# Arc welding robot arm, six axes, torch lead inside the wrist

## Who needs it
Fabrication shops that run their own welding cells. Their own fitters maintain the robots, and the shop pays for each repair and each lost shift. Leads that hang outside an arm snag on fixtures and wear out.

## Targets
- Carries a 6 kg torch, its centre of mass up to 100 mm ahead of its mount and 50 mm off the last axis, plus a 10 kg wire feeder on the arm
- Reach 1460 mm, from the base axis to the wrist centre
- At least 200°/s on the three main axes and 330°/s on the three wrist axes
- Base swing at least 300°, wrist bend ±100°, torch rotation ±300°
- Repeatability ±0.08 mm
- Mass up to 190 kg; fixed base with its socket within 550 × 450 mm
- Mounts on floor, wall or ceiling
- IP54, among spatter and grinding dust
- 400 a year, at a middle price

## It must fit
- Pedestal: four M20 bolts on a 330 mm square, and two Ø10 dowels 330 mm apart, 120 mm to one side of the centre
- Torch mount: Ø64 face, eight M3 on a 57 mm circle, and a Ø3 pin on that circle midway between two screws
- Torch lead: its largest part is 45 mm across
- Feeder: four M6 on 72 × 60 mm
- Existing cabinet: 200 V servo drives, 24 V brake supply and safety stop, connected through one size 16 B plug

## Ownership
- If a main axis runs into its end at full speed, only small, cheap parts may be lost, and they are changed on site
- Axis positions survive power-off and routine upkeep
- The torch lead is changed without dismantling a drive

---

## What the torch and feeder ask of the joints

1. **Link lengths.** The second axis (J2) stands 170 mm ahead of the first, the upper arm is 610 mm, and the wrist centre lies 647 mm ahead of J3 and 210 mm above it. Reach is 170 + 610 + √(210² + 647²) = 1460 mm.

2. **Worst holding loads.** Link masses are still estimates.

| Axis | Needed, N m | Rated / peak, N m | Speed, °/s |
|---|---|---|---|
| J1 | none from gravity on floor or ceiling | 599 / 1500 | 225 |
| J2 | about 550, upper arm level | 599 / 1500 | 225 |
| J3 | about 190 | 205 / 610 | 315 |
| J4 | over 15, wrist bent square | 36 / 96 | 370 |
| J5 | about 14 | 25 / 56 | 440 |
| J6 | 60 N × 0.05 m = 3 | 19 / 38 | 625 |

The torch gives J4 and J5 60 N × √(0.205² + 0.05²) m = 12.7 N m; the wrist adds the rest, and on J4 the forearm's two motors, 66 mm off its line, add 1.5 N m.

## Carrying the arm

3. **No balancer.** A spring balancer would allow a smaller J2 motor, but on a ceiling gravity reverses and the spring would add to the load. J2 therefore holds everything itself: 6.4 N m × 117 × 0.8 = 599 N m from a 2 kW motor and a cycloidal reducer. J1 uses the same set, which saves the owner a spare. J3 has a 1 kW motor and 81 to 1.

4. **Joint bearings.** The reducers' own main bearings carry J1 to J3. Six M12 bolts at 45 mm radius hold the J2 carrier: at 60 kN each and 0.15 friction they grip 6 × 60 × 0.15 × 45 = 2430 N m, against the 1500 peak. The bolt heads lie inside the Ø110 motor opening, so they are tightened before the motor goes in.

5. **Iron behind, aluminium ahead.** Base, turret and upper arm are ductile iron. Elbow, forearm and wrist are A356, because their mass loads both J2 and J3.

## A straight way for the torch lead

6. **J4 motor beside the axis.** A motor on the J4 line would be simplest, but it blocks the lead. It sits about 81 mm to the side and drives a hollow strain wave unit through a belt. A Ø53 tube with a 1.5 mm wall leaves 50 mm clear for the 45 mm lead and keeps it off the spinning shaft.

7. **A forked forearm.** With one beam, the J6 unit would have to stand outside the J5 unit. Each unit is 38 mm deep, which would push the cover from 100 to about 140 mm off the midline. A fork puts one drive in each beam and supports the wrist on both sides.

8. **Bevel gears for J6.** The J6 unit lies across the arm, so a 36 to 54 tooth bevel pair turns its motion into the hollow flange. Turning J5 also turns J6 by two thirds, which the controller removes. With J5 at 440°/s, the J6 motor's 5000 rpm still leaves 5000 × 6 / 45 − 293 = 374°/s. A ground spacer and a shim set the backlash to 0.04 mm.

## Fourteen cables past a turning base

9. **Loops, not a hollow centre.** A hollow J1 reducer would need a hole of over 65 mm for the motor plugs, and its motor would have to stand off the axis. Here the motor stands on the axis, and the harness rolls round the pedestal in two Ø26 sleeves. Their upper and lower runs lie 215 mm apart.

10. **Up the arm.** Ten cables enter a 34 mm conduit that is clamped at both ends and on the upper arm. It bends to 53 mm radius at J2 and 42 at J3; the hose is made for 35. Across J4, the wrist leads roll in a greased duct round the reducer.

## Crashes that cost a small part

11. **J1: a bending blade.** The drive's peak puts 1500 / 0.206 = 7.3 kN on the stop. The annealed stainless blade is sized to stay elastic to 15 kN, and to bend by about 15 mm in a full-speed crash of some 560 J.

12. **J2 and J3: soft aluminium buffers.** A hard cast stop would pass the blow on to the castings and reducers. The J2 buffer takes about 400 J and each J3 buffer about 180 J by being crushed. All of them are screwed on from outside.

## Making 400 a year

- **Castings:** housings, upper arm and side covers are sand cast, with cores for closed rooms, drafted about 1.3°, and milled only where they fit. Dies would not pay at this volume. Thick pads beside 7 mm walls need risers and chills.
- **Plates and straps:** laser cut steel, tapped or bent where needed.
- **Round pieces:** turned. The input pinions are hobbed, case hardened and ground in the bore; the hollow flange has ground seats.
- **Stops:** block and buffers are milled from bar; the J1 stop pin is turned from 42CrMo4.
- **J4 duct and lid:** printed in PA12, as their thin walls leave no room for draft.
- **Gaskets:** cut from NBR sheet.
- **Bought:** motors with brakes and absolute encoders, reducers, belts, pulleys, bevel pair, bearings, seals, glands and connectors.

## Assembly and service

1. Fit the stop block, floor clips and drain pipe to the base. Fit hood, stop pin and the J1 and J2 reducers to the turret.
2. Clip the harness to base and turret, lower the turret, bolt the J1 carrier down through the motor opening, then fit the motor.
3. Fit the stop buffers to the upper arm. Add arm and J2 motor, then elbow and J3 motor, in the same way.
4. Build the wrist into the fork with its two drives and belts, plug in their leads and close the covers.
5. Join the J4 unit to the forearm, slide both into the elbow and screw the unit from behind. Add the J4 motor and belt.
6. Draw the arm's cables through the conduit with bare contacts, click these into their housings, close the covers, grease, and zero each axis with a two-pin gauge.

Belts are tightened by sliding their motor plates. Two lithium cells behind a lid on the rear plate feed the encoders through a diode each, so one is changed while the other holds the positions. The torch lead pulls straight out through J4 and the wrist.

## Check against the brief

- **Torch and feeder:** to be tested, after the loads on J2 and J3 are worked out again from weighed links. J2 stands at about 92% of its rating and J3 at 93%, the tightest margin on a floor or ceiling.
- **Reach:** met, 1460 mm.
- **Speed:** met, 225°/s or more on the main axes (200 asked) and 370 or more on the wrist axes (330 asked).
- **Travel:** met on floor and ceiling, 340° at the base (300 asked), ±120° bend (±100), ±360° at the torch (±300).
- **Repeatability:** to be tested. Bevel backlash alone moves a point 50 mm off the J6 axis by 0.04 × 50 / 40.5 = 0.05 mm. The reducers' lost motion at full reach must still be added.
- **Mass:** met, 165 kg of 190.
- **Base size:** met, about 497 × 400 mm with the socket, within 550 × 450.
- **Mounting:** floor and ceiling not yet shown, as J2's 92% is an estimate. Wall missed in part: stretched sideways, J1 would need about 720 N m and has 599, so the controller must keep it within 50° each side of hanging; the model still notes 60°. There full stretch asks 720 × sin 50° = 552 N m, 92% of the rating; at 60° it would ask about 620, which J1 can pass through but not hold for long. The links must be weighed before that limit is final and the robot is released for any mounting, as their masses are estimates. Question to the buyer: is 100° of swing enough on a wall, or is the full swing worth a dearer, heavier J1 motor and reducer rated above 720 N m, which no longer share their spares with J2?
- **IP54:** to be tested.
- **Pedestal, torch, lead and feeder:** met: Ø22 holes on 330 mm, Ø64 face with M3 on 57 mm, 50 mm clear for 45, M6 on 72 × 60 mm.
- **Cabinet:** the 16 B housing fits; the buyer must confirm the contact layout.
- **Crash:** to be tested on J1 to J3.
- **Kept positions:** met for power-off and cell changes. Missed for a new conduit, which unplugs the J3 to J6 encoders; they need backup cells of their own.
- **Lead changes:** met, no drive is opened.
- **Price:** not costed; quotes for 400 a year are needed.

Weak spots, still open:
- J5 and J6 have no hard stops; the controller alone limits them. Stops must be added, or an overrun shown to be harmless.
- J4 stops lug against casting, with no part to sacrifice; both need a strength sum for a full-speed blow, or a buffer.
- The conduit bends to a radius of less than two of its own diameters, so it is a wear part to inspect. Its free spans at J2 and J3 bow out of the arm; snagging and flexing life must be tested.
- The bearing in the wrist's far cheek is only 5 mm wide, and the J6 drive and its cover stand 4 mm further out to make room for it. Its life must be worked out from its 3 kN rating.

design.py (build123d, millimetres) builds the pieces and their assembly, and ends with product, the parts list, where each made piece names the folder of its shop programs. Its other words: bodies: what moves as one, the first standing still; joins: how the copies of a body hold; joints: a tree, each at 0 in the pose drawn; couples: gears, screws, belts and cables; cables: drawn only; order: each copy with the way it comes from, and how far; show: about six seconds of the product at work; stands: false if it is held, hung or bolted down; mounted: what a wall, door or bench holds; carries: the load of its use; yearly: how many are made in a year; spec: the ratings, loads, sizes and flows of such a product; drives: what moves each axis; tools: tool points with their payload; tolerances: datums, sizes and fits that matter, by piece. Part 1 of 5:

FILE: design.py
"""Six-axis hollow-wrist arc welding robot, 6 kg payload, 1460 mm reach."""
import math
from bisect import bisect
from collections import namedtuple
from functools import cache
from itertools import accumulate

from build123d import *


# ---------------------------------------------------------------- axes and pose
J2_X, J2_Z = 170, 422  # J2 ahead of J1 and above the floor
ARM, OFFSET, FORE = 610, 210, 647  # J2 to J3, J3 up to the J4 line, J3 ahead to the wrist centre
LEAN, DROP = 20.5, 10.5
DRAFT, STOCK, LEAD = 1.3, 3, 0.5  # casting draft, machining stock, lead-in chamfer
PLAY, FIT, LIP, HUG = 0.1, 0.03, 0.7, 0.3  # a milled pilot round a bought spigot, a pilot that centres gears, the give of a seal's lip and of a rubber seat
GASKET, GASKET_GAP = 1, 0.8  # flat gaskets, free and clamped
SCALLOP = 11  # length of the slots for the covers' screws
CLEAR = {3: 3.4, 4: 4.5, 5: 5.5, 6: 6.6, 8: 9, 10: 11, 12: 13.5}
PITCH = {3: 0.5, 4: 0.7, 5: 0.8, 6: 1, 8: 1.25, 10: 1.5, 12: 1.75}
HEAD = {3: (5.5, 2.5), 4: (7, 3), 5: (8.5, 4), 6: (10, 5), 8: (13, 6), 10: (16, 8), 12: (18, 10)}  # ISO 4762 head and key
PLUG, PLUG_PITCH, PLUG_LENGTH, PLUG_COLLAR, PLUG_SPOT = 10, 1, 8, 14, 16  # DIN 908 M10 x 1
BONDED_SEALS, SEAL_T = {3: (7.5, 3.6), 4: (7, 4.5), 6: (11, 6.7)}, 1  # under the heads of screws whose holes lead inside
DOWEL, RV_DOWEL, SLIP = (4, 12), (6, 16), 0.02  # ISO 2338 pins that clock the reducers, and the play of their reamed holes
CASE_PIN, J4_PIN = (RV_DOWEL[0], 7, 4, 6), (DOWEL[0], 4, 3, 6)  # diamond pins in the reducers' cases, the larger to DIN 6321 C: diameter and length of head and of shank
PIN_LAND, PIN_PRESS, TRUE_PLACE = 1, 0.01, 0.02  # their lands and press fit; zone in which the wrist's pilot and dowel holes lie
ZERO_D, ZERO_DEPTH, J2_ZERO = 3, 4, -40  # a two-pin gauge drops into a pair of these holes when their axis stands at its mark; J2's lean back by so much

# ---------------------------------------------------------------- cables: diameter and spot of each in its bundle
TURRET_CABLES = [(10, 0, -5.5), (6, -7.5, 0), (10, 0, 5.5), (6, 7.5, 0)]  # power and encoder of J1, and of J2
# Power and encoder of J3, J5, J6 and J4, then the earths of the elbow and of the upper arm
ARM_CABLES = [(5.5, 0, 0), (4.5, 5.7, 4.8), (4.5, 1.3, 7.4), (4.5, 5.7, -4.8), (4.5, 1.3, -7.4), (4.5, -3.8, -6.5), (4.5, -3.8, 6.5), (4.5, -7, 2.6), (4, -7, -2.6), (4, 7.5, 0)]
PORT_CABLES = [(5.5, 3.5, 0), (4.5, -4, 0)]  # power and encoder of J3
WRIST_CABLES = [(3.5, 3.8, 7.4), (3.5, 3.8, 3.6), (3.5, -3.8, 7.4), (3.5, -3.8, 3.6), (3, 0, 5.5)]  # power and encoder of J5 and of J6, and the forearm's earth
SLEEVE, ARM_BUNDLE, WRIST_BUNDLE = 26, 20, 12  # what the P-clips hold
CLIP, CLIP_SCREW, CLIP_END, CLIP_LEGS = (12, 0.8, 1.5), 8, 14, 1.8  # band's width and thickness, liner; the screw and the legs' end from the bundle's edge
LANE_R, LANE_ANGLES = 156, (172, 215)  # the arm's cables under the turret
# The two loops round the pedestal, the turret's cables inside and the arm's outside: lane, the side of it that the clips' screws are on, and the angles of the clips on the floor and under the turret
LOOPS = ((116, 1, 130, 95), (154, -1, 140, 110))
LOOP_LEG, LOOP_BOW, SLEEVE_END = 100, 125, 12  # angle from the upper clip to the U, how far the U bows out, and how far a sleeve reaches past its clips
TERMINAL, LOCK_WASHER = (8.5, 1.7, 20, 4.8), (9.2, 5.1, 1.2)  # earth lugs: palm, its thickness, length, barrel
EARTH_AT, EARTH_BOSS, EARTH_SPOT = (-88, 140), (15, 89, 13), 16  # on the base's rear face; in the box: length, y, width
PLATE_EARTH_AT, EARTH_PAD = (45, 68), 13  # threadlocker seals the thread that runs through the rear plate

# ---------------------------------------------------------------- cycloidal reducers, z from the output face toward the motor
Cycloid = namedtuple("Cycloid", "carrier body flange circle screw bolt_r bolt crank_teeth dowel_r")
RV60 = Cycloid(140, 160, 183, 172, 6, 45, 12, 58, 58)  # J1 and J2
RV25 = Cycloid(94, 113, 133, 123, 5, 37, 8, 40, 25)  # J3
RV_RECESS, RV_FACE, RV_FLANGE, RV_SEAT, RV_LENGTH, RV_MOTOR = 3, 5, 12, 32, 45, 109
RV_SCREWS, RV_PAIR, RV_PINS, RV_GEAR, RV_CRANK = 16, 12, 40, (47, 55), 14
RV_PIN, RV_THROW, RV_DISCS, RV_DISC = 3.4, 0.9, (19, 26), 6.8
RV_MODULE, PINION_TEETH, PINION_TEETH_TO, PINION_SLEEVE, PINION_TOP, PINION_D = 0.8, 20, 56, (65, 74), 102, 30
PINION_NECK, PINION_SCREW, RV_ROOM, RV_WALL, RV_BACKLASH = 13.5, 5, 132, 13, 0.05

# ---------------------------------------------------------------- servo motors, z from the flange toward the encoder
Servo = namedtuple("Servo", "frame flat flange body cap cap_d pilot spigot circle screw shaft shaft_l key")
BIG = Servo(130, 70, 14, 162, 40, 84, 110, 5, 145, 8, 19, 40, 6)  # 2 kW, J1 and J2
MID = Servo(80, 43, 8, 122, 20, 62, 70, 3, 90, 5, 19, 40, 6)  # 1 kW, J3
SMALL = Servo(60, 35, 7, 80, 18, 46, 50, 3, 70, 4, 11, 25, 4)  # 200 W, J4 to J6
POWER_PLUG, ENCODER_PLUG = (39, 44, 50, 125), (37, 34, 31, 184)  # 130 frame: out, wide, long, and place along the motor

# ---------------------------------------------------------------- base
FOOT, FOOT_T, FOOT_CORNER, FOOT_PAD, FOOT_RELIEF = 400, 19, 25, 109, 2
ANCHORS, ANCHOR_D, ANCHOR_BOSS, DOWEL_D, DOWEL_AT = 330, 22, (40, 2), 10, (165, 120)
DRUM_R, DRUM_TOP, DRUM_WALL, DRUM_LIP, DUST_SEAT = 190, 253, 9, 257, (179, 251)
FLOOR_Z, PEDESTAL_R, PEDESTAL_WALL, PEDESTAL_DECK = 14, 76, 10, 30
J1_OUTPUT = 199
DRAIN_ANGLE, DRAIN_Z, DRAIN_BORE, DRAIN_BUSH, DRAIN_HEAD, BASE_ZERO_Z = 120, 184, 6, 16, (17, 12), 238  # J1's grease leaves under a crank
BOX_W, BOX_Z, BOX_R, BOX_BACK, BOX_WALL = 210, (10, 190), 18, -262, 5.5
BOX_SCREWS = [(y, z) for y in (-91, 91) for z in (24, 176)] + [(0, 23), (0, 177)]
BOX_WINDOW, BOX_LUG, VENT_AT = (160, 122), 9, (-232, -60)
PLATE_T, SOCKET_Y, SOCKET_FLANGE, SOCKET_CUT, SOCKET_HOLES = 5, -45, (43, 113), (35, 86), (32, 103)  # bulkhead housing size 16 B
LID_Y, LID, LID_T, LID_WINDOW, LID_HOLES = 42, (96, 116), 5, (76, 96), (86, 106)
BOARD, BOARD_T, BOARD_HOLES, STANDOFF = (68, 88), 1.6, (60, 80), 8
CELLS_AT, CELL_HOLES = ((-26, -24), (-26, -4)), ((2.75, 6), (49.23, -6))  # AA holders and their rivet holes
STOP_SEAT, STOP_OUT, STOP_Z = -188, (20, 47, 58), (192, 209, 238, 251)  # J1's stop: how far its wings, head and blade stand off their seat; its sole, root, neck and top
STOP_W, STOP_NOSE, STOP_BLADE, STOP_ROUND, STOP_FOOT, STOP_WINGS = 42, 7, (16, 12), 5.5, 44, (120, 216)  # the head and its ends; the blade at root and neck, and its rounds; the foot; span and top of the wings
STOP_DOWEL, STOP_PRESS, STOP_DOWELS, STOP_SCREWS, STOP_HOLES_Z, STOP_BOSS = (16, 40), 0.03, 96, 62, 204, -157  # the dowels take the blow; they are pressed into bosses that end inside the drum
STOP_DOWEL_HOLE = 16.5  # in the block, so that any spare goes onto both dowels; they bear before the screws do

# ---------------------------------------------------------------- turret
DISC_R, DISC_Z, SKIRT_R, SEAL_TRACK = 195, (259, 270), 97, 174
COLLAR, COLLAR_R, COLLAR_IN, COLLAR_SLOPE = 160, 36, 138, [(-90, 323), (-52, 366, 90), (25, 421, 90), (90, 432)]
J2_DRUM_R, J2_EDGE = 95, 2
J2_OUTPUT, J2_BACK, J2_MOTOR_ROOM = -55, 72, 172
J2_PAD = (150, 192, 308, 325, -77)  # x, z and near face of the pad under the hub, J2's forward stop
J2_LEDGE, J2_NOTCH = (60, 75, 352, 392), 32  # x and z of the ledge on the collar's corner, J2's backward stop, and where the notch over it begins
BRACKET = [(J2_X, J2_Z, J2_DRUM_R), (88, 265, 3), (60, 265, 3), (60, 380, 3)]  # circles that its outline runs round
BRACKET_ROOM = [(88, 288, 4), (104, 290, 6), (150, 318, 3), (116, 334, 30), (88, 356, 3)]
PASSAGE_AT, PASSAGE_D, TURRET_BLEND = (114, 311), 36, 12
J2_BOSS = (26, 28, 31, 523)  # long, wide, y, top
PIN_X, LUG_R, LUG_Z, PIN_D, PIN_END, PIN_STUB, PIN_WASHER = 206, 29, (261, 282), 24, 223, (8, 5), (28, 8.4, 3)
PIN_HEAD, PIN_ROOT, PIN_THREAD = (36, 20), 2, 14  # the stop pin's seat in the lug
RIM_FLAT, RIM_SCOOP = (186.5, -27), (32, 150)  # distance and bearing of the flat that the upper arm passes up to J2 = 154; lean and radius of the scoop above it
HOOD = [(17, 270), (0, 326, 2), (-21, 326, 4), (-71, 285), (-92, 285, 2), (-93, 270)]
HOOD_IN, HOOD_WALL, HOOD_HOLE, HOOD_HOLE_AT, HOOD_GLAND_AT = -104, 5, 42, (-153, 298), (-128, -41)
HOOD_SCREWS, HOOD_SEAT, HOOD_RIB = [(-82, -114), (-82, -146), (4, -114), (-17, -166)], 260.5, (14, 285)  # from below, round the middle of the gasket; width and top of the last one's rib
FITTING, FITTING_EAR, FITTING_BORE = (3, 10, 17), 4.5, 29  # depth of the conduit fitting's nose, flange and end behind the hood's face
HARNESS_HOLE, HARNESS_AT, GLAND_AT, GLAND_HOLE, GLAND_FLANGE, GLAND_CIRCLE = 40, (-44, -143), (-113, 86), 68, (86, 5), 77
HOOD_PAD_RIM, GLAND_SEAT = 2, 88  # hood and gland seal on pads that are milled flush with the disc: how far the hood's reaches past it, and the gland's spot face
J1_PLUG_AT = 284
WEEP_D, WEEP_AT, WEEP_DEPTH = 6, (20, 311.5), 14  # drains the collar's floor round the J1 motor to the rear

# ---------------------------------------------------------------- upper arm: z along it from J2, x forward
ARM_R2, ARM_R3, ARM_FLANK, ARM_EDGE, ARM_WALL, ARM_PARTING = 93, 73, 2000, 8, 7, -92
ARM_OUTER = [(-116, -96), (-162, 280), (-105, 686)]  # arcs through (y, z)
ARM_INNER = [(-75, -96), (-80, 200), (-66, 686)]
WINDOW2, WINDOW3 = [(0, 0, 82), (0, 128, 38)], [(0, 501, 32), (0, 610, 62)]
FLOOR2, FLOOR3, J3_OUTPUT, FLOOR_BLEND = -87, -83, -57, 18
ARM_NOTCH, ARM_LUG = (-99, 662), (46, -74, -110)
SADDLES, SADDLE_PAD, SADDLE_HOLES, SADDLE = (182, 448), (60, 20), 46, (7, 1.5, 11)
SHANK_HOLES = [(way * 13, z) for z in SADDLES for way in (-1, 1)]  # it is screwed down through these for milling; the saddles cover them
LABELS, LABEL = (212, 416), (52, 26, 1.5)
CLAMPS = ((60, 1), (568, -1))  # place of each conduit clamp, and the way to its foot
CONDUIT, STRAP_BORE, STRAP_T, STRAP_W, STRAP_HOLES, STRAP_L, STRAP_SEAM = 34, 36, 2, 18, 58, 72, (0.6, 0.25)
LINER_FLANGE, BRANCH, BRANCH_OUTLET, BRANCH_PLACE = (39, 1.5), (40, 50), (10, 28), (-121, 215)  # the branch piece in the shank: its sleeve, its outlet, and its y and z
CLAMP_T, CLAMP_RISE, CLAMP_FOOT, CLAMP_HOLES, CLAMP_SPOT = 4, 28, 24, 26, 8
ARM_PLUGS = ((4, 33), (-21, 598))
ARM_STOP, J3_BUFFER_Y, J3_BUFFER_R, J3_CRUSH = (218, 302), (-67, -57), 77.5, (24, 15)  # the elbow's lug meets J3's two buffers here, 2 degrees past the range; their faces; inner radius, length and width of a leg
J3_EAR, J3_BUFFER_SCREW, J3_BUFFER_TAP, J3_RIB_ROUND, J3_RIB_CUTTER = (18, 40, 12), (33, 21), 8.5, 3, 14  # from, to and width of a buffer's ear, and its screw, back from the face that is struck and out from the leg's inner side
J2_STOPS, J2_BUFFER_Y, J2_CRUSH, J2_BRIDGE = (150.5, -86.5), (-79, -55), (18, 16.5), (7, 16)  # where J2's buffer lands; its faces; length and width of its legs; lap and depth of its bridge
J2_BUFFER_SCREWS, J2_BUFFER_GRIP, J2_LUG_ROUND, J2_LUG_BACK = [(-10, 119.5), (14, 123.5)], 17, 3, ((60, 40), 114, -93)  # the pad inside the shank behind its lug: size, z and y
ARM_EARTH_AT, WINDOW_EDGE = (34, 78), 2.5

# ---------------------------------------------------------------- elbow: origin on J3, x along the forearm
NECK = [(0, 0, 85), (62, 153, -52), (150, 175, 30), (241, 161, 24)]  # circles that its outline runs round
NECK_Y, NECK_EDGE, NECK_WALL, J3_RING = (-46, 56), 13, 7, 80
NECK_ROOM = [(82, -19, 4), (80, 16, 40), (62, 52, 40), (36, 78, 3), (98, 89, 50), (126, 122), (132, 160), (216, 160), (216, 114, 8)]
HEAD_ROWS = [(66, 133, 288, 77, 2.6), (93, 127, 294, 80, 2.8), (120, 125, 295, 80, 2.9), (160, 125, 295, 80, 2.9), (200, 125, 295, 80, 2.9), (238, 128, 293, 79, 2.7), (259, 133, 287, 76, 2.3), (276, 138, 282, 72, 2)]  # x, z0, z1, half width, fullness
HEAD_BACK, HEAD_FRONT, HEAD_OPENING, HEAD_WALL, NECK_BLEND, SIDE_BLEND = 84, 273, 128, 7, 20, 16
SIDE_BOX = [(83, 283, 36), (251, 283, 38), (251, 163, 40), (211, 126, 40), (83, 126, 46)]
SIDE_SEAM, COVER_FACE, COVER_WALL, COVER_EDGE, COVER_SEAT, COVER_SLOT, COVER_FLARE = -121, -167, 4, 8, -129, 12, 2.5
COVER_LEAN = 20  # the cover's rear wall slopes out by so much, to an opening that lets the J4 motor in
COVER_OUTLINE = [*SIDE_BOX[:4], (152, 126, 14), (114, 87, 2), (63, 135, 2), (83, 156, 30)]
COVER_SCREWS = [(245, 241, 0), (245, 182, 0), (216, 140, -43), (161, 132, -90), (89, 194, 180), (89, 242, 180), (135, 277, 95), (195, 277, 90)]  # x, z, outward
NOZZLE_AT, NOZZLE_ANGLE, NOZZLE_Y, NOZZLE_BORE = (89, 111), 47, -146, 34
FEEDER_PADS, FEEDER_PAD, FEEDER_TOP, FEEDER_HOLES = (138, 210), (24, 92), 303, 60
STOP_LUG, MARK = (77, 93, 24, 66, -66), (250, 14, 123)
PORT_AT, PORT_D, PORT_TOP, PORT_BORE, PORT_CIRCLE, PORT_T, PORT_GLAND, PORT_GLAND_SIZE = (120, 64), 60, 68, 36, 48, 5, 25, (30, 30)
ADAPTER_D, ADAPTER_T, ADAPTER_SPIGOT, ADAPTER_CIRCLE, ADAPTER_GROOVE, J3_ROOM, J3_WALL, J3_CHAMBER = 124, 12, 3, 113, (102, 2.5, 1.6), 96, 16, 140
REAR_D, REAR_T, REAR_CIRCLE, REAR_BUSH, BARB = 148, 5, 138, 59, 0.4
PANEL, PANEL_Y, PANEL_T, PANEL_SCREWS, LEDGE_TOP = (110, 196, 142.5, 177.5), -60, 2, [(146.5, 147), (173.5, 147)], 151  # x and z of the connector plate in the side box
# Width and length of each connector on it, the place of its coding rib, and its contacts. Encoder plugs are too wide for a power socket, and power plugs too long for an encoder's
PANEL_LEADS = {"J3 power": (10, 24, 0, "6 contacts, 400 V, 25 A"), "J3 encoder": (12, 14, 0, "8 contacts, 50 V, 2 A"), "J5 power": (9, 20, 5, "6 contacts, 400 V, 9 A"), "J5 encoder": (12, 14, 3.5, "8 contacts, 50 V, 2 A"),
               "J6 power": (9, 20, -5, "6 contacts, 400 V, 9 A"), "J6 encoder": (12, 14, -3.5, "8 contacts, 50 V, 2 A")}
CONNECTORS_AT, CODING_RIB = [(187 - 13.5 * k, 162) for k in range(len(PANEL_LEADS))], (2.5, 1.5)
RIB, RIB_Y, RIB_CLIP_X, RIB_EARTHS, RIB_EARTH_Y = (125, 194, 36), (3, 14), 184, [(134, 44), (151, 44)], 1  # under the head's roof, z from the J4 line

# ---------------------------------------------------------------- J4 unit, x as in the elbow
J4_BODY, J4_BODY_X, J4_SPIGOT, J4_BODY_CIRCLE, J4_SHAFT, J4_BORE, J4_RATIO = 113, (226, 280), 92, 104, 60, 55.1, 50  # large-bore strain wave unit 32
J4_OUTPUT, J4_OUTPUT_X, J4_OUTPUT_CIRCLE, J4_PILOT = 94, 285, 82, 3
J4_WALL, J4_ROOM, J4_LANE, J4_SLOT, J4_SEAL = 219, 133, 61.5, (10, 21), (139, 3)  # the cables' ring round the unit: its bore and middle; width and half angle of their slot
DUCT_WALL, DUCT_SUNK, DUCT_GAP, DUCT_HORN, DUCT_THROAT = 1, 2.5, 0.5, 10, 11.2  # the duct that lines that ring: its groove, the gap to its lid, and its flared mouth
J4_FLANGE_X, J4_FLANGE_CIRCLE, J4_FLANGE_BORE, J4_NOTCH, J4_SUNK = (282, 292), 122, 56, (56, 51), (8, 4.2)
J4_BELT_X, J4_MOTOR_X, J4_TEETH, J4_POSTS, J4_POST_D = 209.5, 197.5, (90, 56, 128), (34, 48), 14
GUIDE_TUBE, TUBE_GROOVE = (53, 1.5, 79, 303), (298.5, 2)  # diameter, wall, rear and front end; place and width of its O-ring

# ---------------------------------------------------------------- forearm: x as in the elbow, z from the J4 line
TIP_R = 62
BEAM = [(316, 82, 32), (372, -385, 500), (FORE, 0, TIP_R), (432, -141, -150), (333, 37, 50), (302, 5, 18)]
BEAM_SEAM, BEAM_WALL, BEAM_FACE, BEAM_EDGE, BEAM_SEAT, BEAM_COVER_WALL, BEAM_SLOT, BEAM_FLARE = 75, 5, 100, 14, 92, 3.5, 10, 2.5
BEAM_SCREWS = [(290, 47, 180), (368, 108, 91), (453, 102.5, 81), (545, 80.5, 74), (642, 56, 76), (700, -17, -18), (603, -41.5, -115), (533, -13, -112), (455, 14.5, -97), (369, 6, -52)]
BEAM_PULLS, PULL_DEPTH = [(290, 38, 180), (611, -45, -115)], 8  # M3 threads to pull a cover off its gasket
ROOT_R, ROOT_BACK, ROOT_FRONT, GUSSET = 70, 274, 305, (340, 38)
ROOT_WALL, ROOT_WALL_R, ROOT_RECESS, ROOT_POCKET, GROMMET, GROMMET_Z = (297, 304), 76, 96, 36, 24, 54.5
J4_LUG, FORE_EARTH_AT, FORE_EARTH_Y = (267, 79, 88, 25.5), (318, 85), -52  # J4's stop: its end, radii and half width
FORK = [(305, 36, 8), (480, 36, 40), (530, 59.5, 40), (740, 59.5)]  # half of the gap between the beams
BRIDGE_Z, BRIDGE_NOSE, WEB_Y = 28, 479, (44, 65)
HUB_R, HUB_Y, WRIST_Y = 50, 53.5, 52.5
BEAM_BOSSES, BEAM_BOSS_D, BEAM_BOSS_Y = ((500, 107), (583, 87), (503, -13)), 16, -65
BOSS_PAD = (14, 15)  # width and height of the pad that closes the lower boss's thread inside the belt room
MARK_PAD = (32, 3, 22)
MOTOR_Z, MOTOR_Y, MOTOR_PLATE, MOTOR_PLATE_HOLES, MOTOR_POCKET, MOTOR_WINDOW, MOTOR_ROOM = 66, 68, (98, 60, 5), (84, 40), 70, 44, 1.5
J5_TEETH, J6_TEETH, J5_RATIO, J6_RATIO = (36, 30, 183), (30, 30, 225), 50, 30  # driven pulley, motor pulley, belt
BELT_PITCH, BELT_W, BELT_Y, PULLEY_FACE, SET_LENGTH = 3, 9, 89.2, 10, 5
UNIT_Y, UNIT_OUT, UNIT_SPIGOT, UNIT_OUT_CIRCLE, UNIT_BODY, UNIT_FLANGE, UNIT_CIRCLE = 44.5, 60, 12, 22, 70, 90, 80  # sealed strain wave unit 20
UNIT_Z, UNIT_GROOVE, UNIT_THREAD, UNIT_TAPS = (9.5, 18, 32, 38), (12.2, 14.9), 8.1, 9  # its housing's end, seat, flange and lid from the output face
UNIT_DOWELS = [(0, -18), (0, 18)]

# ---------------------------------------------------------------- wrist: origin at the wrist centre, x along J6
BARREL_R, BARREL_BACK, BARREL_FRONT, CHEEK_R, CHEEK_BLEND, SLOT_Y = 57, 15.5, 89, 45, 8, 26
RING_T, RING_CIRCLE, RING_SCREWS = 7, 106, 12
FLANGE_D, FLANGE_X, FLANGE_BORE, FLANGE_CIRCLE, FLANGE_COLLAR = 64, 105, 50, 57, 70
ROLLER_BEARING, ROLLER_X, CHEEK_SEAL = (60, 90, 13), 70, (60, 70, 7)
CHEEK_BEARING, CHEEK_BEARING_Y, PINION_SHOULDER = (50, 61, 5), 43, (53, 1)  # on the bevel pinion's hub
FAR_OUT = 4  # the far cheek, the J6 drive and its cover stand so much further out, to give that bearing room
BEVEL_MODULE, BEVEL_TEETH, BEVEL_FACE, BEVEL_X, BEVEL_BORE, BEVEL_BACKLASH = 1.5, (54, 36), 6.5, (31, 45), 58, 0.02
SHIM, BEVEL_GRIP, WRIST_PLUG, WRIST_PLUGS_X = (53, 0.5), 4.5, 8, (60, 40)
GEAR_ROOM, GEAR_ROOM_X, PINION_ROOM_Y, CAP_D, HEADS_Y = 84, 21.5, 33.5, 30, -31.5
REAR_SEAL, SEAL_SEAT, FRONT_SEAL, NUT, FLANGE_KEY = (55, 63, 5), 4, (70, 80, 5), (66, 6), (4, 12)
RING_GAP, RING_GROOVE, THIN_CORD, THIN_GLAND = 0.2, (-2, -4), 1.5, 1.2


# ================================================================ sketches and features
UP, DOWN = (Align.CENTER, Align.CENTER, Align.MIN), (Align.CENTER, Align.CENTER, Align.MAX)


def sin(degrees):
    return math.sin(math.radians(degrees))


def cos(degrees):
    return math.cos(math.radians(degrees))


SLOPE = sin(DRAFT) / cos(DRAFT)


def polar(r, count, start=0):
    return [(r * cos(start + 360 * k / count), r * sin(start + 360 * k / count)) for k in range(count)]


def grid(a, b):
    return [(i * a / 2, j * b / 2) for i in (-1, 1) for j in (-1, 1)]


def pair(a):
    return [(-a / 2, 0), (a / 2, 0)]


def mirrored(half):
    """The corners of an outline that is symmetric about its second axis."""
    return [*half, *[(-a, *rest) for a, *rest in half[::-1]]]


def across(y, way):
    """A size of the forearm's near side (way -1), as a place on that side or on the far one."""
    return way * y + FAR_OUT * (way > 0)


def beam_points(points, way):
    """(x, z) as the face that looks that way along y counts them."""
    return [(p[0], -way * p[1]) for p in points]


def level(z, way=1):
    return Plane((0, 0, z), (1, 0, 0), (0, 0, way))


def side(y, way=-1, x=0, z=0):
    """Square to y, looking that way along it; x stays x."""
    return Plane((x, y, z), (1, 0, 0), (0, way, 0))


def ahead(x, way=1, y=0, z=0):
    """Square to x, looking that way along it; up stays up."""
    return Plane((x, y, z), (0, way, 0), (way, 0, 0))


def bore(d, depth, lead=0):
    """A round hole down from the face, with its lead-in."""
    Cylinder(d / 2, depth, align=DOWN, mode=Mode.SUBTRACT)
    if lead:
        Cone(d / 2, d / 2 + lead, lead, align=DOWN, mode=Mode.SUBTRACT)


def holes(face, points, d, depth):
    with Locations(face), Locations(*points):
        bore(d, depth)


def boss(face, d, height, points=((0, 0),), mode=Mode.ADD):
    with Locations(face), Locations(*points):
        Cylinder(d / 2, height, align=UP, mode=mode)


def polygon(corners, face=Plane.XZ, inset=0):
    """An outline through (a, b) or (a, b, radius), moved in by inset."""
    points = [Vector(*c[:2]) for c in corners]
    turn = math.copysign(1, sum(p.cross(q).Z for p, q in zip(points, points[1:] + points[:1])))
    moved, radii = [], []
    for k, p in enumerate(points):
        a, b = (p - points[k - 1]).normalized(), (points[(k + 1) % len(points)] - p).normalized()
        moved.append(p + Vector(-a.Y - b.Y, a.X + b.X) * (turn * inset / (1 + a.dot(b))))
        radii.append(corners[k][2] - inset * math.copysign(1, turn * a.cross(b).Z) if len(corners[k]) > 2 else 0)
    with BuildSketch(face) as sketch:
        Polygon(*[(p.X, p.Y) for p in moved][::int(turn)], align=None)
        for p, r in zip(moved, radii):
            if r > 0:
                fillet(sketch.vertices().sort_by_distance(p)[0], r)
    return sketch.sketch


def tangents(circles):
    """Where a band that runs clockwise round the circles (x, z, r) leaves each, as the angle of its outward normal; r < 0 is a hollow."""
    return [math.atan2(b[1] - a[1], b[0] - a[0]) + math.acos((a[2] - b[2]) / math.dist(a[:2], b[:2])) for a, b in zip(circles, circles[1:] + circles[:1])]


def band(circles, face=Plane.XZ, inset=0):
    """The outline of arcs and tangents round these circles."""
    angles = tangents(circles)

    def point(k, angle):
        x, z, r = circles[k % len(circles)]
        return x + (r - inset) * math.cos(angle), z + (r - inset) * math.sin(angle)

    with BuildSketch(face) as sketch:
        with BuildLine():
            for k, (start, end) in enumerate(zip(angles[-1:] + angles, angles)):
                sweep = -((start - end) % math.tau) if circles[k][2] > 0 else (end - start) % math.tau
                ThreePointArc(point(k, end), point(k, start + sweep / 2), point(k, start))
                Line(point(k + 1, end), point(k, end))
        make_face()
    return sketch.sketch


def rectangle(face, a, b, r=0, at=((0, 0),), turn=0):
    with BuildSketch(face) as sketch:
        with Locations(*at):
            RectangleRounded(a, b, r, turn) if r else Rectangle(a, b, turn)
    return sketch.sketch


def scallops(face, screws, width, length=SCALLOP):
    """Slots that run out from the screws (x, z, outward) through a cover's edge."""
    with BuildSketch(face) as sketch:
        with Locations(*[Location((x + length / 2 * cos(a), z + length / 2 * sin(a)), a) for x, z, a in screws]):
            SlotCenterToCenter(length, width)
    return sketch.sketch


def oval(x, z0, z1, half, power):
    """A section across x, between an ellipse and a square, with draft to both sides of y = 0."""
    turns, edges = [k * math.pi / 400 for k in range(401)], []
    rise = [abs(math.sin(t)) ** (2 / power) if 0 < k < 400 else 0 for k, t in enumerate(turns)]
    for way in (1, -1):
        fine = [Vector(x, way * half * r, (z0 + z1) / 2 + ((z1 - z0) / 2 - SLOPE * half * r) * math.copysign(abs(math.cos(t)) ** (2 / power), math.cos(t))) for t, r in zip(turns, rise)]
        run = [0, *accumulate((b - a).length for a, b in zip(fine, fine[1:]))]
        spots = [(bisect(run, s := run[-1] * k / 12) - 1, s) for k in range(1, 12)]
        points = [fine[0], *(fine[i] + (fine[i + 1] - fine[i]) * ((s - run[i]) / (run[i + 1] - run[i])) for i, s in spots), fine[-1]]
        ways = [Vector(0, out * way, -SLOPE).normalized() * (run[-1] / 12) for out in (1, -1)]
        edges.append(Edge.make_spline(points, ways, parameters=list(range(13)), scale=False))
    return Face(Wire(edges))


def involute(module, teeth, thinner):
    """(radius, half angle) up one flank of a 20 degree tooth: root, foot, middle, tip."""
    r = module * teeth / 2
    base, root, tip = r * cos(20), r - 1.25 * module, r + module

    def half(radius):
        a = math.acos(min(base / radius, 1))
        return (math.pi * module / 2 - thinner) / (2 * r) + sin(20) / cos(20) - math.radians(20) - math.tan(a) + a

    foot = max(base, root + 0.25 * module)
    return [(root, half(foot))] + [(radius, half(radius)) for radius in (foot, (foot + tip) / 2, tip)]


def spur(face, module, teeth, thinner=RV_BACKLASH):
    """A spur gear's outline, with a tooth on +x."""
    flank, edges = involute(module, teeth, thinner), []
    for k in range(teeth):
        up, down, after = ([(r * math.cos(math.tau * n / teeth + s * a), r * math.sin(math.tau * n / teeth + s * a)) for r, a in flank] for n, s in ((k, -1), (k, 1), (k + 1, -1)))
        edges += [Edge.make_line(*up[:2]), Edge.make_three_point_arc(*up[1:]), Edge.make_line(up[3], down[3]), Edge.make_three_point_arc(*down[:0:-1]), Edge.make_line(down[1], down[0]), Edge.make_line(down[0], after[0])]
    return face * Face(Wire(edges))


def sector(face, r0, r1, a0, a1):
    with BuildSketch(face) as sketch:
        Circle(r1)
        Circle(r0, mode=Mode.SUBTRACT)
        Polygon((0, 0), (2 * r1 * cos(a0), 2 * r1 * sin(a0)), (2 * r1 * cos(a1), 2 * r1 * sin(a1)), align=None, mode=Mode.INTERSECT)
    return sketch.sketch


def arc_y(arc, z):
    """y of the arc through three (y, z) points, at z."""
    edge = Edge.make_three_point_arc(*[(b, a) for a, b in arc])
    return edge.arc_center.Y - math.sqrt(edge.radius ** 2 - (z - edge.arc_center.X) ** 2)


def pitch_r(teeth):
    return teeth * BELT_PITCH / math.tau


def centres(teeth):
    """The distance between two pulleys that their belt spans."""
    r1, r2, c = pitch_r(teeth[0]), pitch_r(teeth[1]), teeth[2]
    for _ in range(30):
        a = math.asin((r1 - r2) / c)
        c = (teeth[2] * BELT_PITCH - r1 * (math.pi + 2 * a) - r2 * (math.pi - 2 * a)) / (2 * math.cos(a))
    return c


def carrier_bolts(rv):
    return polar(rv.bolt_r, 3, 60 - RV_PAIR) + polar(rv.bolt_r, 3, 60 + RV_PAIR)


def case_screws(rv):
    return polar(rv.circle / 2, RV_SCREWS, 180 / RV_SCREWS)


def carrier_dowel(rv):
    return polar(rv.dowel_r, 1, 60)


def case_dowel(rv):
    return polar(rv.circle / 2, 1)


def bolt_depth(rv):
    return 2 * rv.bolt


def crank_r(rv):
    return RV_MODULE * (PINION_TEETH + rv.crank_teeth) / 2


def dowel_holes(face, points, size, sunk=None):
    """Reamed for a pin that is sunk so deep, or by half."""
    holes(face, points, size[0] + SLIP, (sunk or size[1] / 2) + 1)


def zero_holes(*faces):
    for face in faces:
        holes(face.offset(2), [(0, 0)], ZERO_D, ZERO_DEPTH + 2)


def case_seat(face, rv):
    """Room, pilot, threads and dowel hole for a cycloidal case, in the face that looks at its output."""
    with Locations(face):
        bore(rv.flange + 1, RV_SEAT - RV_FACE)
    seat = face.offset(RV_FACE - RV_SEAT)
    with Locations(seat):
        bore(rv.body + FIT, RV_LENGTH - RV_SEAT + 2, LEAD)
    holes(seat, case_screws(rv), rv.screw, 15)
    dowel_holes(seat, case_dowel(rv), RV_DOWEL)


def carrier_seat(face, rv):
    """Pilot recess, threads and dowel hole for a cycloidal carrier."""
    with Locations(face):
        bore(rv.carrier + PLAY, RV_RECESS, LEAD)
    holes(face.offset(-RV_RECESS), carrier_bolts(rv), rv.bolt, bolt_depth(rv))
    dowel_holes(face.offset(-RV_RECESS), carrier_dowel(rv), RV_DOWEL)


def plug_seat(face, spot, depth):
    boss(face.offset(-spot), PLUG_SPOT, spot + STOCK, mode=Mode.SUBTRACT)
    holes(face, [(0, 0)], PLUG, depth)


def clip_screw(bundle):
    """How far a P-clip's screw stands from the middle of its bundle."""
    return bundle / 2 + CLIP_SCREW


def clip_mid(bundle):
    """How high the middle of its bundle lies."""
    return bundle / 2 + sum(CLIP[1:])


J1_MOTOR, J2_MOTOR, J3_MOTOR = J1_OUTPUT + RV_MOTOR, J2_OUTPUT + RV_MOTOR, J3_OUTPUT + RV_MOTOR
BOX_MID = sum(BOX_Z) / 2
J4_MOTOR_Y = -centres(J4_TEETH)
J5_MOTOR_X, J6_MOTOR_X = (FORE - math.sqrt(centres(teeth) ** 2 - MOTOR_Z ** 2) for teeth in (J5_TEETH, J6_TEETH))
WRIST_MOTORS = ((J5_MOTOR_X, -1), (J6_MOTOR_X, 1))


# ================================================================ base
FOOT_OUTLINE = [p for a, b in [(FOOT / 2, FOOT / 2 - FOOT_CORNER)] for p in ((a, -b), (a, b), (b, a), (-b, a), (-a, b), (-a, -b), (-b, -a), (b, -a))]
PEDESTAL_TOP, PEDESTAL_UNDER = J1_OUTPUT + RV_RECESS, J1_OUTPUT - PEDESTAL_DECK
DOWELS = [DOWEL_AT, (-DOWEL_AT[0], DOWEL_AT[1])]
FLOOR_TAPS = [polar(r + way * clip_screw(SLEEVE), 1, angle)[0] for r, way, angle, _ in LOOPS]
DISC_TAPS = [polar(r + way * clip_screw(SLEEVE), 1, angle)[0] for r, way, _, angle in LOOPS] + [polar(LANE_R - clip_screw(ARM_BUNDLE), 1, angle)[0] for angle in LANE_ANGLES]
BASE_EARTH, STUD_DEPTH, STOP_DEPTH = Plane((-FOOT / 2, *EARTH_AT), (0, 1, 0), (-1, 0, 0)), 7.7, 19.5


def drum_r(z):
    return DRUM_R - (z - FOOT_T) * SLOPE * 0.85


def drain(r):
    """Across J1's drain, at that radius."""
    return Plane((*polar(r, 1, DRAIN_ANGLE)[0], DRAIN_Z), (0, 0, 1), (cos(DRAIN_ANGLE), sin(DRAIN_ANGLE), 0))


DRAIN_SUMP, DRAIN_TAP = polar(crank_r(RV60), 1, DRAIN_ANGLE), (PEDESTAL_R + 2, 14)  # mouth and depth of the pipe's thread
STOP_FACE, ANCHOR_FACE = ahead(STOP_SEAT, -1, z=STOP_HOLES_Z), level(FOOT_T + ANCHOR_BOSS[1])
BASE_ZERO = side(drum_r(BASE_ZERO_Z), 1, 0, BASE_ZERO_Z)


@cache
def base_outside():
    with BuildPart() as base:
        extrude(polygon(FOOT_OUTLINE, level(FOOT_T, -1)), FOOT_T + STOCK, taper=DRAFT)
        for turn in (0, 90):  # only the corners bear on the floor
            extrude(rectangle(level(FOOT_RELIEF, -1), FOOT + 20, FOOT - 2 * FOOT_PAD, turn=turn), 2 * STOCK, taper=-10, mode=Mode.SUBTRACT)
        revolve(polygon([(0, FOOT_T - 1), (DRUM_R + 7, FOOT_T - 1), (DRUM_R + 7, FOOT_T), (DRUM_R, FOOT_T, 6), (drum_r(DRUM_LIP + STOCK), DRUM_LIP + STOCK), (0, DRUM_LIP + STOCK)]), Axis.Z)
        with Locations(level(FOOT_T)), Locations(*grid(ANCHORS, ANCHORS)):
            Cone(ANCHOR_BOSS[0] / 2, ANCHOR_BOSS[0] / 2 - 0.5, ANCHOR_BOSS[1] + STOCK, align=UP)
        neck = BOX_W / 2 + (BOX_Z[1] - FOOT_T) * SLOPE
        extrude(polygon(mirrored([(neck, FOOT_T - 4), (BOX_W / 2, BOX_Z[1], BOX_R)]), ahead(-FOOT / 2 - STOCK)), 70)
        extrude(rectangle(level(BOX_Z[1] - 1), 30, STOP_WINGS[0] + 4, 2, [(STOP_SEAT - STOCK + 15, 0)]), STOP_WINGS[1] - BOX_Z[1] + 2, taper=DRAFT)  # pad for the stop block
    return base.part


@cache
def pedestal_room():
    """The pedestal is hollow from below."""
    r = PEDESTAL_R - PEDESTAL_WALL
    with BuildPart() as room:
        revolve(polygon([(0, -5), (r + 5, -5), (r, PEDESTAL_UNDER, 10), (0, PEDESTAL_UNDER)]), Axis.Z)
    return room.part


@cache
def base_room():
    """The ring in which the harness loops, and its window to the connector box."""
    top, deck = DRUM_LIP + STOCK + 1, PEDESTAL_TOP + STOCK
    with BuildPart() as room:
        revolve(polygon([(0, top), (0, deck), (PEDESTAL_R, deck, 2), (PEDESTAL_R + 5, FLOOR_Z, 8), (DRUM_R - DRUM_WALL, FLOOR_Z, 8), (drum_r(DRUM_TOP) - DRUM_WALL, DRUM_TOP - 20), (SEAL_TRACK, DRUM_TOP - 8), (SEAL_TRACK, top)]), Axis.Z)
        extrude(rectangle(ahead(-FOOT / 2 - STOCK - 1, z=BOX_MID), *BOX_WINDOW, 16), 60)
        extrude(rectangle(ahead(STOP_BOSS, -1, z=STOP_HOLES_Z), 40, 28, 13, pair((STOP_DOWELS + STOP_SCREWS) / 2 + 4)), 26, taper=-DRAFT, mode=Mode.SUBTRACT)
    return room.part


def make_base():
    with BuildPart() as base:
        add(base_outside())
        add([base_room(), pedestal_room()], mode=Mode.SUBTRACT)
        split(bisect_by=Plane.XY, keep=Keep.TOP)
        split(bisect_by=level(DRUM_LIP), keep=Keep.BOTTOM)
        split(bisect_by=ahead(-FOOT / 2), keep=Keep.TOP)
        revolve(polygon([DUST_SEAT, (DRUM_R, DUST_SEAT[1]), (DRUM_R, DRUM_LIP), (DUST_SEAT[0], DRUM_LIP)]), Axis.Z, mode=Mode.SUBTRACT)  # seat of the dust ring
        boss(level(PEDESTAL_TOP), 2 * PEDESTAL_R + 4, 2 * STOCK, mode=Mode.SUBTRACT)
        carrier_seat(level(PEDESTAL_TOP), RV60)
        holes(level(J1_OUTPUT), DRAIN_SUMP, DRAIN_BORE + 2, J1_OUTPUT - DRAIN_Z + DRAIN_BORE / 2)
        holes(drain(DRAIN_TAP[0]), [(0, 0)], DRAIN_BORE, DRAIN_TAP[0] - crank_r(RV60))
        holes(drain(DRAIN_TAP[0]), [(0, 0)], PLUG, DRAIN_TAP[1])
        holes(drain(DRUM_R), [(0, 0)], DRAIN_BUSH, 2 * DRUM_WALL)
        zero_holes(BASE_ZERO)
        holes(level(FLOOR_Z), FLOOR_TAPS, 5, STUD_DEPTH)
        holes(BASE_EARTH, [(0, 0)], 5, STUD_DEPTH)
        boss(ANCHOR_FACE, ANCHOR_BOSS[0] + 2, STOCK, grid(ANCHORS, ANCHORS), Mode.SUBTRACT)
        holes(ANCHOR_FACE, grid(ANCHORS, ANCHORS), ANCHOR_D, FOOT_T + ANCHOR_BOSS[1])
        holes(level(FOOT_T), DOWELS, DOWEL_D, FOOT_T)
        holes(ahead(-FOOT / 2, -1), BOX_SCREWS, 6, 15)
        extrude(rectangle(ahead(STOP_SEAT, -1, z=BOX_Z[1] + 1), STOP_WINGS[0] + 10, 30, at=[(0, 15)]), STOCK + 1, mode=Mode.SUBTRACT)
        holes(STOP_FACE, pair(STOP_SCREWS), 10, STOP_DEPTH)
        holes(STOP_FACE, pair(STOP_DOWELS), STOP_DOWEL[0] - STOP_PRESS, STOP_DOWEL[1] / 2 + 1)
    return base.part


BOX_PARTING, BOX_CAST = ahead(-FOOT / 2 + STOCK, -1), -FOOT / 2 - BOX_BACK + 2 * STOCK
BOX_EARTH = ahead(-FOOT / 2 - EARTH_BOSS[0], -1, EARTH_BOSS[1], BOX_MID)  # on a boss inside its far wall

@cache
def box_outside():
    """A frame between base and electrical plate."""
    with BuildPart() as box:
        extrude(rectangle(BOX_PARTING, BOX_W + 1, BOX_Z[1] - BOX_Z[0] + 1, BOX_R, [(0, BOX_MID)]), BOX_CAST, taper=DRAFT)
    return box.part


@cache
def box_room():
    a, b, boss_a, boss_b = BOX_W / 2 - BOX_WALL, BOX_MID - BOX_Z[0] - BOX_WALL, BOX_SCREWS[2][0] - 7, BOX_MID - BOX_SCREWS[2][1] - 7
    quarter = [(a, boss_b, 4), (boss_a, boss_b, 7), (boss_a, b, 4), (7, b, 4), (7, boss_b + 1, 6)]
    half = quarter + [(-x, y, r) for x, y, r in quarter[::-1]]
    with BuildPart() as room:
        extrude(polygon([(x * way, BOX_MID + y * way, r) for way in (1, -1) for x, y, r in half], BOX_PARTING), BOX_CAST, taper=DRAFT)
        between = BOX_PARTING.offset(BOX_LUG + STOCK)  # the screws' lugs stand at the two ends only
        extrude(rectangle(between, 2 * a - 0.4, 2 * b - 0.4, BOX_R - BOX_WALL, [(0, BOX_MID)]), BOX_CAST - 2 * (BOX_LUG + STOCK), taper=DRAFT)
        length, y, width = EARTH_BOSS
        extrude(rectangle(BOX_PARTING, 2 * width, width, 6, [(-y - width / 2, BOX_MID)]), length + STOCK + 2, taper=DRAFT, mode=Mode.SUBTRACT)
    return room.part


def make_connector_box():
    with BuildPart() as box:
        add(box_outside())
        add(box_room(), mode=Mode.SUBTRACT)
        split(bisect_by=ahead(-FOOT / 2), keep=Keep.BOTTOM)
        split(bisect_by=ahead(BOX_BACK), keep=Keep.TOP)
        holes(ahead(BOX_BACK, -1), BOX_SCREWS, CLEAR[6], -FOOT / 2 - BOX_BACK)
        plug_seat(Plane((*VENT_AT, BOX_Z[1] + 1)), 2.5, 12)
        boss(BOX_EARTH, EARTH_SPOT, STOCK, mode=Mode.SUBTRACT)
        holes(BOX_EARTH, [(0, 0)], 5, STUD_DEPTH)
    return box.part


# ================================================================ turret
J1_FACE, J2_FACE = level(J1_OUTPUT + RV_FACE, -1), side(J2_OUTPUT + RV_FACE, -1, J2_X, J2_Z)
J2_PLUG = Plane((J2_X, J2_BOSS[2], J2_BOSS[3]))
J1_PLUGS = [side(COLLAR / 2 + 1, 1, 0, J1_PLUG_AT), ahead(-COLLAR / 2 - 1, -1, 0, J1_PLUG_AT)]  # grease in, and air out; the old grease leaves through the base
RIM_FACE = Plane((*polar(RIM_FLAT[0], 1, RIM_FLAT[1])[0], DISC_Z[1] + 1), (cos(RIM_FLAT[1]), sin(RIM_FLAT[1]), 0), (0, 0, -1))
PIN_SEAT, J2_PAD_FACE = Plane((PIN_X, 0, DISC_Z[0]), (1, 0, 0), (0, 0, -1)), side(J2_OUTPUT + RV_FACE - 1, -1, J2_PAD[1], sum(J2_PAD[2:4]) / 2)
TURRET_ZEROS = [side(DISC_R, 1, 0, sum(DISC_Z) / 2), Plane((J2_X + J2_DRUM_R * sin(J2_ZERO), J2_OUTPUT + RV_SEAT + 6, J2_Z + J2_DRUM_R * cos(J2_ZERO)), z_dir=(sin(J2_ZERO), 0, cos(J2_ZERO)))]
GLAND_SCREWS, J2_RELIEF = polar(GLAND_CIRCLE / 2, 4, 8), 14  # the collar's corner is cut back beside the reducer
GLAND_FACE, WEEP_FACE = Plane((*GLAND_AT, DISC_Z[1])), ahead(-COLLAR / 2, -1, *WEEP_AT)
HOOD_PAD = ((HOOD[-1][0] - HOOD_PAD_RIM, HOOD[0][0] + HOOD_PAD_RIM), (-DISC_R, HOOD_IN + HOOD_PAD_RIM))


def hood_pad():
    """The hood's seat, which ends short of the disc's rounded edge."""
    (x0, x1), (y0, y1) = HOOD_PAD
    with BuildSketch(level(DISC_Z[1])) as pad:
        Polygon((x0, y0), (x1, y0), (x1, y1), (x0, y1), align=None)
        Circle(DISC_R - HOOD_PAD_RIM, mode=Mode.INTERSECT)
    return pad.sketch


@cache
def turret_outside():
    near = J2_OUTPUT + RV_FACE
    with BuildPart() as collar:
        extrude(rectangle(level(DISC_Z[1] - 1), COLLAR, COLLAR, COLLAR_R), 170, taper=DRAFT * 0.85)
        extrude(polygon([(-90, 460), *COLLAR_SLOPE, (90, 460)]), COLLAR, both=True, mode=Mode.SUBTRACT)
    with BuildPart() as bracket:
        extrude(band(BRACKET, side(J2_BACK)), J2_BACK - near)
        fillet(bracket.faces().sort_by(Axis.Y)[0].edges(), J2_EDGE)
    with BuildPart() as turret:
        add([collar.part, bracket.part])
        revolve(polygon([(0, J1_OUTPUT + RV_FACE - STOCK), (SKIRT_R, J1_OUTPUT + RV_FACE - STOCK), (SKIRT_R + 1.3, DISC_Z[0] + 1, 8), (SEAL_TRACK - 6, DISC_Z[0] + 1), (SEAL_TRACK - 3, DISC_Z[0] - STOCK), (DISC_R, DISC_Z[0] - STOCK), (DISC_R, DISC_Z[1], 1.5), (0, DISC_Z[1])]), Axis.Z)
        fillet(turret.edges(Select.NEW).filter_by_position(Axis.Z, DISC_Z[1] - 0.1, DISC_Z[1] + 0.1), TURRET_BLEND)
        boss(Plane(J2_FACE.origin, (0, 0, -1), J2_FACE.z_dir), 2 * (J2_DRUM_R - J2_EDGE) - 0.5, STOCK)
        x0, x1, z0, z1, y = J2_PAD
        extrude(rectangle(side(y, -1, (x0 + x1 + STOCK) / 2, (z0 + z1) / 2), x1 + STOCK - x0, z1 - z0, 1), y - near - 20)
        x0, x1, z0, z1 = J2_LEDGE
        extrude(polygon([(x0, z0 - 14), (x1, z0), (x1, z1), (x0, z1)], side(y)), y - near - 1)
        extrude(polygon([(J2_NOTCH, z1, 4), (x1 + 3, z1), (x1 + 3, 440), (J2_NOTCH - 2, 440)], side(near - 1)), COLLAR / 2, mode=Mode.SUBTRACT)
        extrude(band([(PIN_X, 0, LUG_R), (118, 0, 42)], level(LUG_Z[0])), LUG_Z[1] - LUG_Z[0], taper=DRAFT)
        with Locations(PIN_SEAT.offset(DISC_Z[0] - LUG_Z[0])):
            Cone(LUG_R - 0.5, LUG_R - 1, LUG_Z[0] - DISC_Z[0] + STOCK, align=UP)
        lean, r = RIM_SCOOP
        with BuildPart(mode=Mode.PRIVATE) as scoop:
            with Locations(Rot(0, 0, RIM_FLAT[1]) * Location((RIM_FLAT[0], 0, LUG_Z[0]), (0, -lean, 0)) * Pos(r, 0, 0)):
                Cylinder(r, 2 * r)
            extrude(rectangle(level(LUG_Z[0]), 3 * DISC_R, 3 * DISC_R), DISC_Z[1] - LUG_Z[0] + 1, mode=Mode.INTERSECT)
            split(bisect_by=side(-LUG_R - 8), keep=Keep.TOP)
        add(scoop.part, mode=Mode.SUBTRACT)
        extrude(hood_pad(), STOCK, taper=DRAFT)
        with Locations(GLAND_FACE.offset(STOCK)):  # the gland's pad, over which the blend is left out
            Cone(GLAND_FLANGE[0] / 2 + 0.5, GLAND_FLANGE[0] / 2, STOCK + 1, align=DOWN)
            Cone(GLAND_SEAT / 2, GLAND_SEAT / 2 + 0.5, TURRET_BLEND, align=UP, mode=Mode.SUBTRACT)
        extrude(rectangle(J2_PLUG, *J2_BOSS[:2], 3), -14, taper=-DRAFT)
    return turret.part


@cache
def turret_rooms():
    """Cored: the motor's collar with the J1 grease room, the J2 grease room, and the hollow of the bracket."""
    def grease_room(motor_r):
        return [(0, RV_FACE - STOCK - 1), (RV60.flange / 2 - 2, RV_FACE - STOCK - 1), (RV60.flange / 2 - 2, RV_SEAT - STOCK, 2), (RV60.body / 2 - STOCK, RV_SEAT - STOCK), (RV60.body / 2 - STOCK, RV_LENGTH + 6),
                (RV_ROOM / 2, RV_LENGTH + 9), (RV_ROOM / 2, RV_MOTOR - RV_WALL, 6), (BIG.pilot / 2 - STOCK, RV_MOTOR - RV_WALL), (BIG.pilot / 2 - STOCK, RV_MOTOR + STOCK), (motor_r, RV_MOTOR + STOCK), (motor_r, RV_MOTOR + 20), (0, RV_MOTOR + 20)]

    with BuildPart() as j1:
        revolve(polygon(grease_room(BIG.pilot / 2), Plane.XZ.shift_origin((0, 0, J1_OUTPUT))), Axis.Z)
        extrude(rectangle(level(J1_MOTOR + STOCK), COLLAR_IN, COLLAR_IN, COLLAR_R - 14), 135)
    with BuildPart() as j2:
        revolve(polygon(grease_room(J2_MOTOR_ROOM / 2 - STOCK), Plane((J2_X, J2_OUTPUT, J2_Z), (0, 0, -1), (1, 0, 0))), Axis((J2_X, 0, J2_Z), (0, 1, 0)))
    with BuildPart() as way:
        extrude(polygon(BRACKET_ROOM, side(J2_BACK - 11)), J2_BACK - J2_OUTPUT - RV_FACE - 22)
        boss(side(J2_BACK + 2, -1, *PASSAGE_AT), PASSAGE_D, J2_BACK - J2_OUTPUT)
    return j1.part, j2.part, way.part


def make_turret():
    with BuildPart() as turret:
        add(turret_outside())
        add(turret_rooms(), mode=Mode.SUBTRACT)
        split(bisect_by=J1_FACE, keep=Keep.BOTTOM)
        revolve(polygon([(SEAL_TRACK - 8, DISC_Z[0]), (PIN_X + LUG_R, DISC_Z[0]), (PIN_X + LUG_R, DISC_Z[0] - 5), (SEAL_TRACK - 8, DISC_Z[0] - 5)]), Axis.Z, mode=Mode.SUBTRACT)  # track of the dust ring
        case_seat(J1_FACE, RV60)
        boss(J2_FACE, 2 * J2_DRUM_R + 2, J2_RELIEF, mode=Mode.SUBTRACT)
        case_seat(J2_FACE, RV60)
        extrude(rectangle(level(J1_MOTOR), COLLAR_IN - 4, COLLAR_IN - 4, COLLAR_R - 15), STOCK + 1, mode=Mode.SUBTRACT)
        boss(side(J2_MOTOR, 1, J2_X, J2_Z), J2_MOTOR_ROOM, J2_BACK - J2_MOTOR, mode=Mode.SUBTRACT)
        for seat in (level(J1_MOTOR), side(J2_MOTOR, 1, J2_X, J2_Z)):
            with Locations(seat):
                bore(BIG.pilot + FIT, RV_WALL + 1, LEAD)
            holes(seat, polar(BIG.circle / 2, 4, 45), BIG.screw, 17)
        plug_seat(J2_PLUG, 4, J2_BOSS[3] - J2_Z - RV_ROOM / 2 + 2)
        for face in J1_PLUGS:
            plug_seat(face, 3, COLLAR / 2 - RV_ROOM / 2 + 3)
        extrude(rectangle(RIM_FACE, 10, 116, at=[(5, 0)]), 15, mode=Mode.SUBTRACT)
        extrude(rectangle(J2_PAD_FACE, 2 * STOCK, J2_PAD[3] - J2_PAD[2] + 2, at=[(STOCK, 0)]), 30, mode=Mode.SUBTRACT)
        holes(level(DISC_Z[0] + 1, -1), [(x, -y) for x, y in DISC_TAPS], 5, STUD_DEPTH)
        with Locations(PIN_SEAT):
            bore(*PIN_HEAD, LEAD)
            bore(CLEAR[8], LUG_Z[1] - DISC_Z[0])
        extrude(hood_pad(), STOCK, mode=Mode.SUBTRACT)
        boss(GLAND_FACE, GLAND_SEAT, STOCK, mode=Mode.SUBTRACT)
        holes(level(DISC_Z[1]), HOOD_SCREWS, CLEAR[5], 15)
        holes(level(HOOD_SEAT), HOOD_SCREWS, 10, 5)  # spot faces
        holes(level(DISC_Z[1]), [HARNESS_AT], HARNESS_HOLE, 15)
        holes(level(DISC_Z[1]), [GLAND_AT], GLAND_HOLE, 15)
        holes(GLAND_FACE, GLAND_SCREWS, 4, 15)
        holes(WEEP_FACE, [(0, 0)], WEEP_D, WEEP_DEPTH)
        zero_holes(*TURRET_ZEROS)
    return turret.part


def hood_face(k, y, x=None, z=None):
    """The plane of the hood's k-th slope, at that y and x or z."""
    a, b = (Vector(p[0], y, p[1]) for p in HOOD[k:k + 2])
    share = (z - a.Z) / (b.Z - a.Z) if x is None else (x - a.X) / (b.X - a.X)
    return Plane(a + (b - a) * share, (0, 1, 0), (b.Z - a.Z, 0, a.X - b.X))


HOOD_FRONT, HOOD_REAR = hood_face(0, HOOD_HOLE_AT[0], z=HOOD_HOLE_AT[1]), hood_face(2, HOOD_GLAND_AT[0], x=HOOD_GLAND_AT[1])


HOOD_FOOT, HOOD_TAPS, SUNK_HEAD = DISC_Z[1] - STOCK, pair(HOOD_HOLE + 11), 9  # ISO 10642 M4


def hood_shape(corners, wall):
    """The side view, cut to the disc's round."""
    with BuildPart() as shape:
        extrude(polygon(corners, side(HOOD_IN + 2)), DISC_R)
        with Locations(level(HOOD_FOOT - 1)):
            Cone(DISC_R - 1.5 - wall, DISC_R - 5.5 - wall, 70, align=UP, mode=Mode.INTERSECT)
        split(bisect_by=Plane((0, HOOD_IN - wall, HOOD_FOOT), z_dir=(0, 1, 0.04)), keep=Keep.BOTTOM)
    return shape.part


@cache
def hood_outside():
    return hood_shape([(HOOD[0][0] + 0.9, HOOD_FOOT), *HOOD[1:-1], (HOOD[-1][0] - 0.2, HOOD_FOOT)], 0)


@cache
def hood_room():
    inner = [(HOOD[0][0] - 4, HOOD_FOOT - 1), (HOOD[1][0] - 3.7, HOOD[1][1] - HOOD_WALL, 2), (HOOD[2][0] + 2, HOOD[2][1] - HOOD_WALL, 3), (HOOD[3][0] + 2, HOOD[3][1] - HOOD_WALL, 3), (HOOD[3][0] + 1, HOOD_FOOT - 1)]
    with BuildPart() as room:
        add(hood_shape(inner, HOOD_WALL))
        extrude(rectangle(level(HOOD_FOOT - 1), 30, 30, 6, [(HOOD_SCREWS[2][0] + 9, HOOD_SCREWS[2][1] + 9)]), 60, taper=-DRAFT, mode=Mode.SUBTRACT)  # boss of the front screw
        (x, y), (width, top) = HOOD_SCREWS[3], HOOD_RIB
        extrude(rectangle(level(top, -1), width, 40, width / 2 - 0.5, [(x, 20 - width / 2 - y)]), top - HOOD_FOOT + 1, mode=Mode.SUBTRACT)
    return room.part


def make_cable_hood():
    with BuildPart() as hood:
        add(hood_outside())
        add(hood_room(), mode=Mode.SUBTRACT)
        split(bisect_by=level(DISC_Z[1]), keep=Keep.TOP)
        holes(HOOD_FRONT.offset(1), [(0, 0)], HOOD_HOLE, HOOD_WALL + 3)
        with Locations(HOOD_FRONT), Locations(*HOOD_TAPS):
            bore(CLEAR[4], HOOD_WALL + 1, (SUNK_HEAD - CLEAR[4]) / 2)
        holes(HOOD_REAR.offset(1), [(0, 0)], 25, HOOD_WALL + 3)
        holes(level(DISC_Z[1], -1), [(x, -y) for x, y in HOOD_SCREWS], 5, 12)
    return hood.part


# ================================================================ upper arm
ARM_HUBS = ((0, ARM_R2, J2_OUTPUT, FLOOR2, RV60, WINDOW2), (ARM, ARM_R3, J3_OUTPUT, FLOOR3, RV25, WINDOW3))
ARM_EARTH = Plane((ARM_EARTH_AT[0], FLOOR2 - 1.5, ARM_EARTH_AT[1]), (0, 0, 1), (0, -1, 0))
ARM_ZEROS = [Plane(((ARM_R2 - 2) * sin(J2_ZERO), J2_OUTPUT - 7, (ARM_R2 - 2) * cos(J2_ZERO)), z_dir=(sin(J2_ZERO), 0, cos(J2_ZERO))), ahead(2 - ARM_R3, -1, J3_OUTPUT - 7, ARM)]


def buffer_leg(k, back, out):
    """A corner of the forward (0) or backward (1) leg of J2's buffer: so far back from the turret's face that it lands on, and so far out from its inner side."""
    x, z = (J2_PAD[1] + back, J2_PAD[2] + J2_CRUSH[1] - out) if k == 0 else (J2_LEDGE[1] - 1.5 - out, J2_LEDGE[3] + back)
    x, z, a = x - J2_X, z - J2_Z, J2_STOPS[k]
    return x * cos(a) - z * sin(a), x * sin(a) + z * cos(a)


def j2_lug(inner):
    """The flanks and tip of the lug that carries the buffer, from so far inside its legs."""
    length, width = J2_CRUSH
    return [buffer_leg(0, length, -inner), (*buffer_leg(0, length, width), J2_LUG_ROUND), (*buffer_leg(1, length, width), J2_LUG_ROUND), buffer_leg(1, length, -inner)]


J2_SEAT, J2_LUG_CUTTER = side(J2_BUFFER_Y[0], 1), 10


def j3_leg(k, back, out):
    """A point of J3's backward (0) or forward (1) buffer: so far back from the face that is struck, and so far out from its inner side."""
    a, r, along = ARM_STOP[k], J3_BUFFER_R + out, -back if k else back
    return r * cos(a) - along * sin(a), ARM + r * sin(a) + along * cos(a)
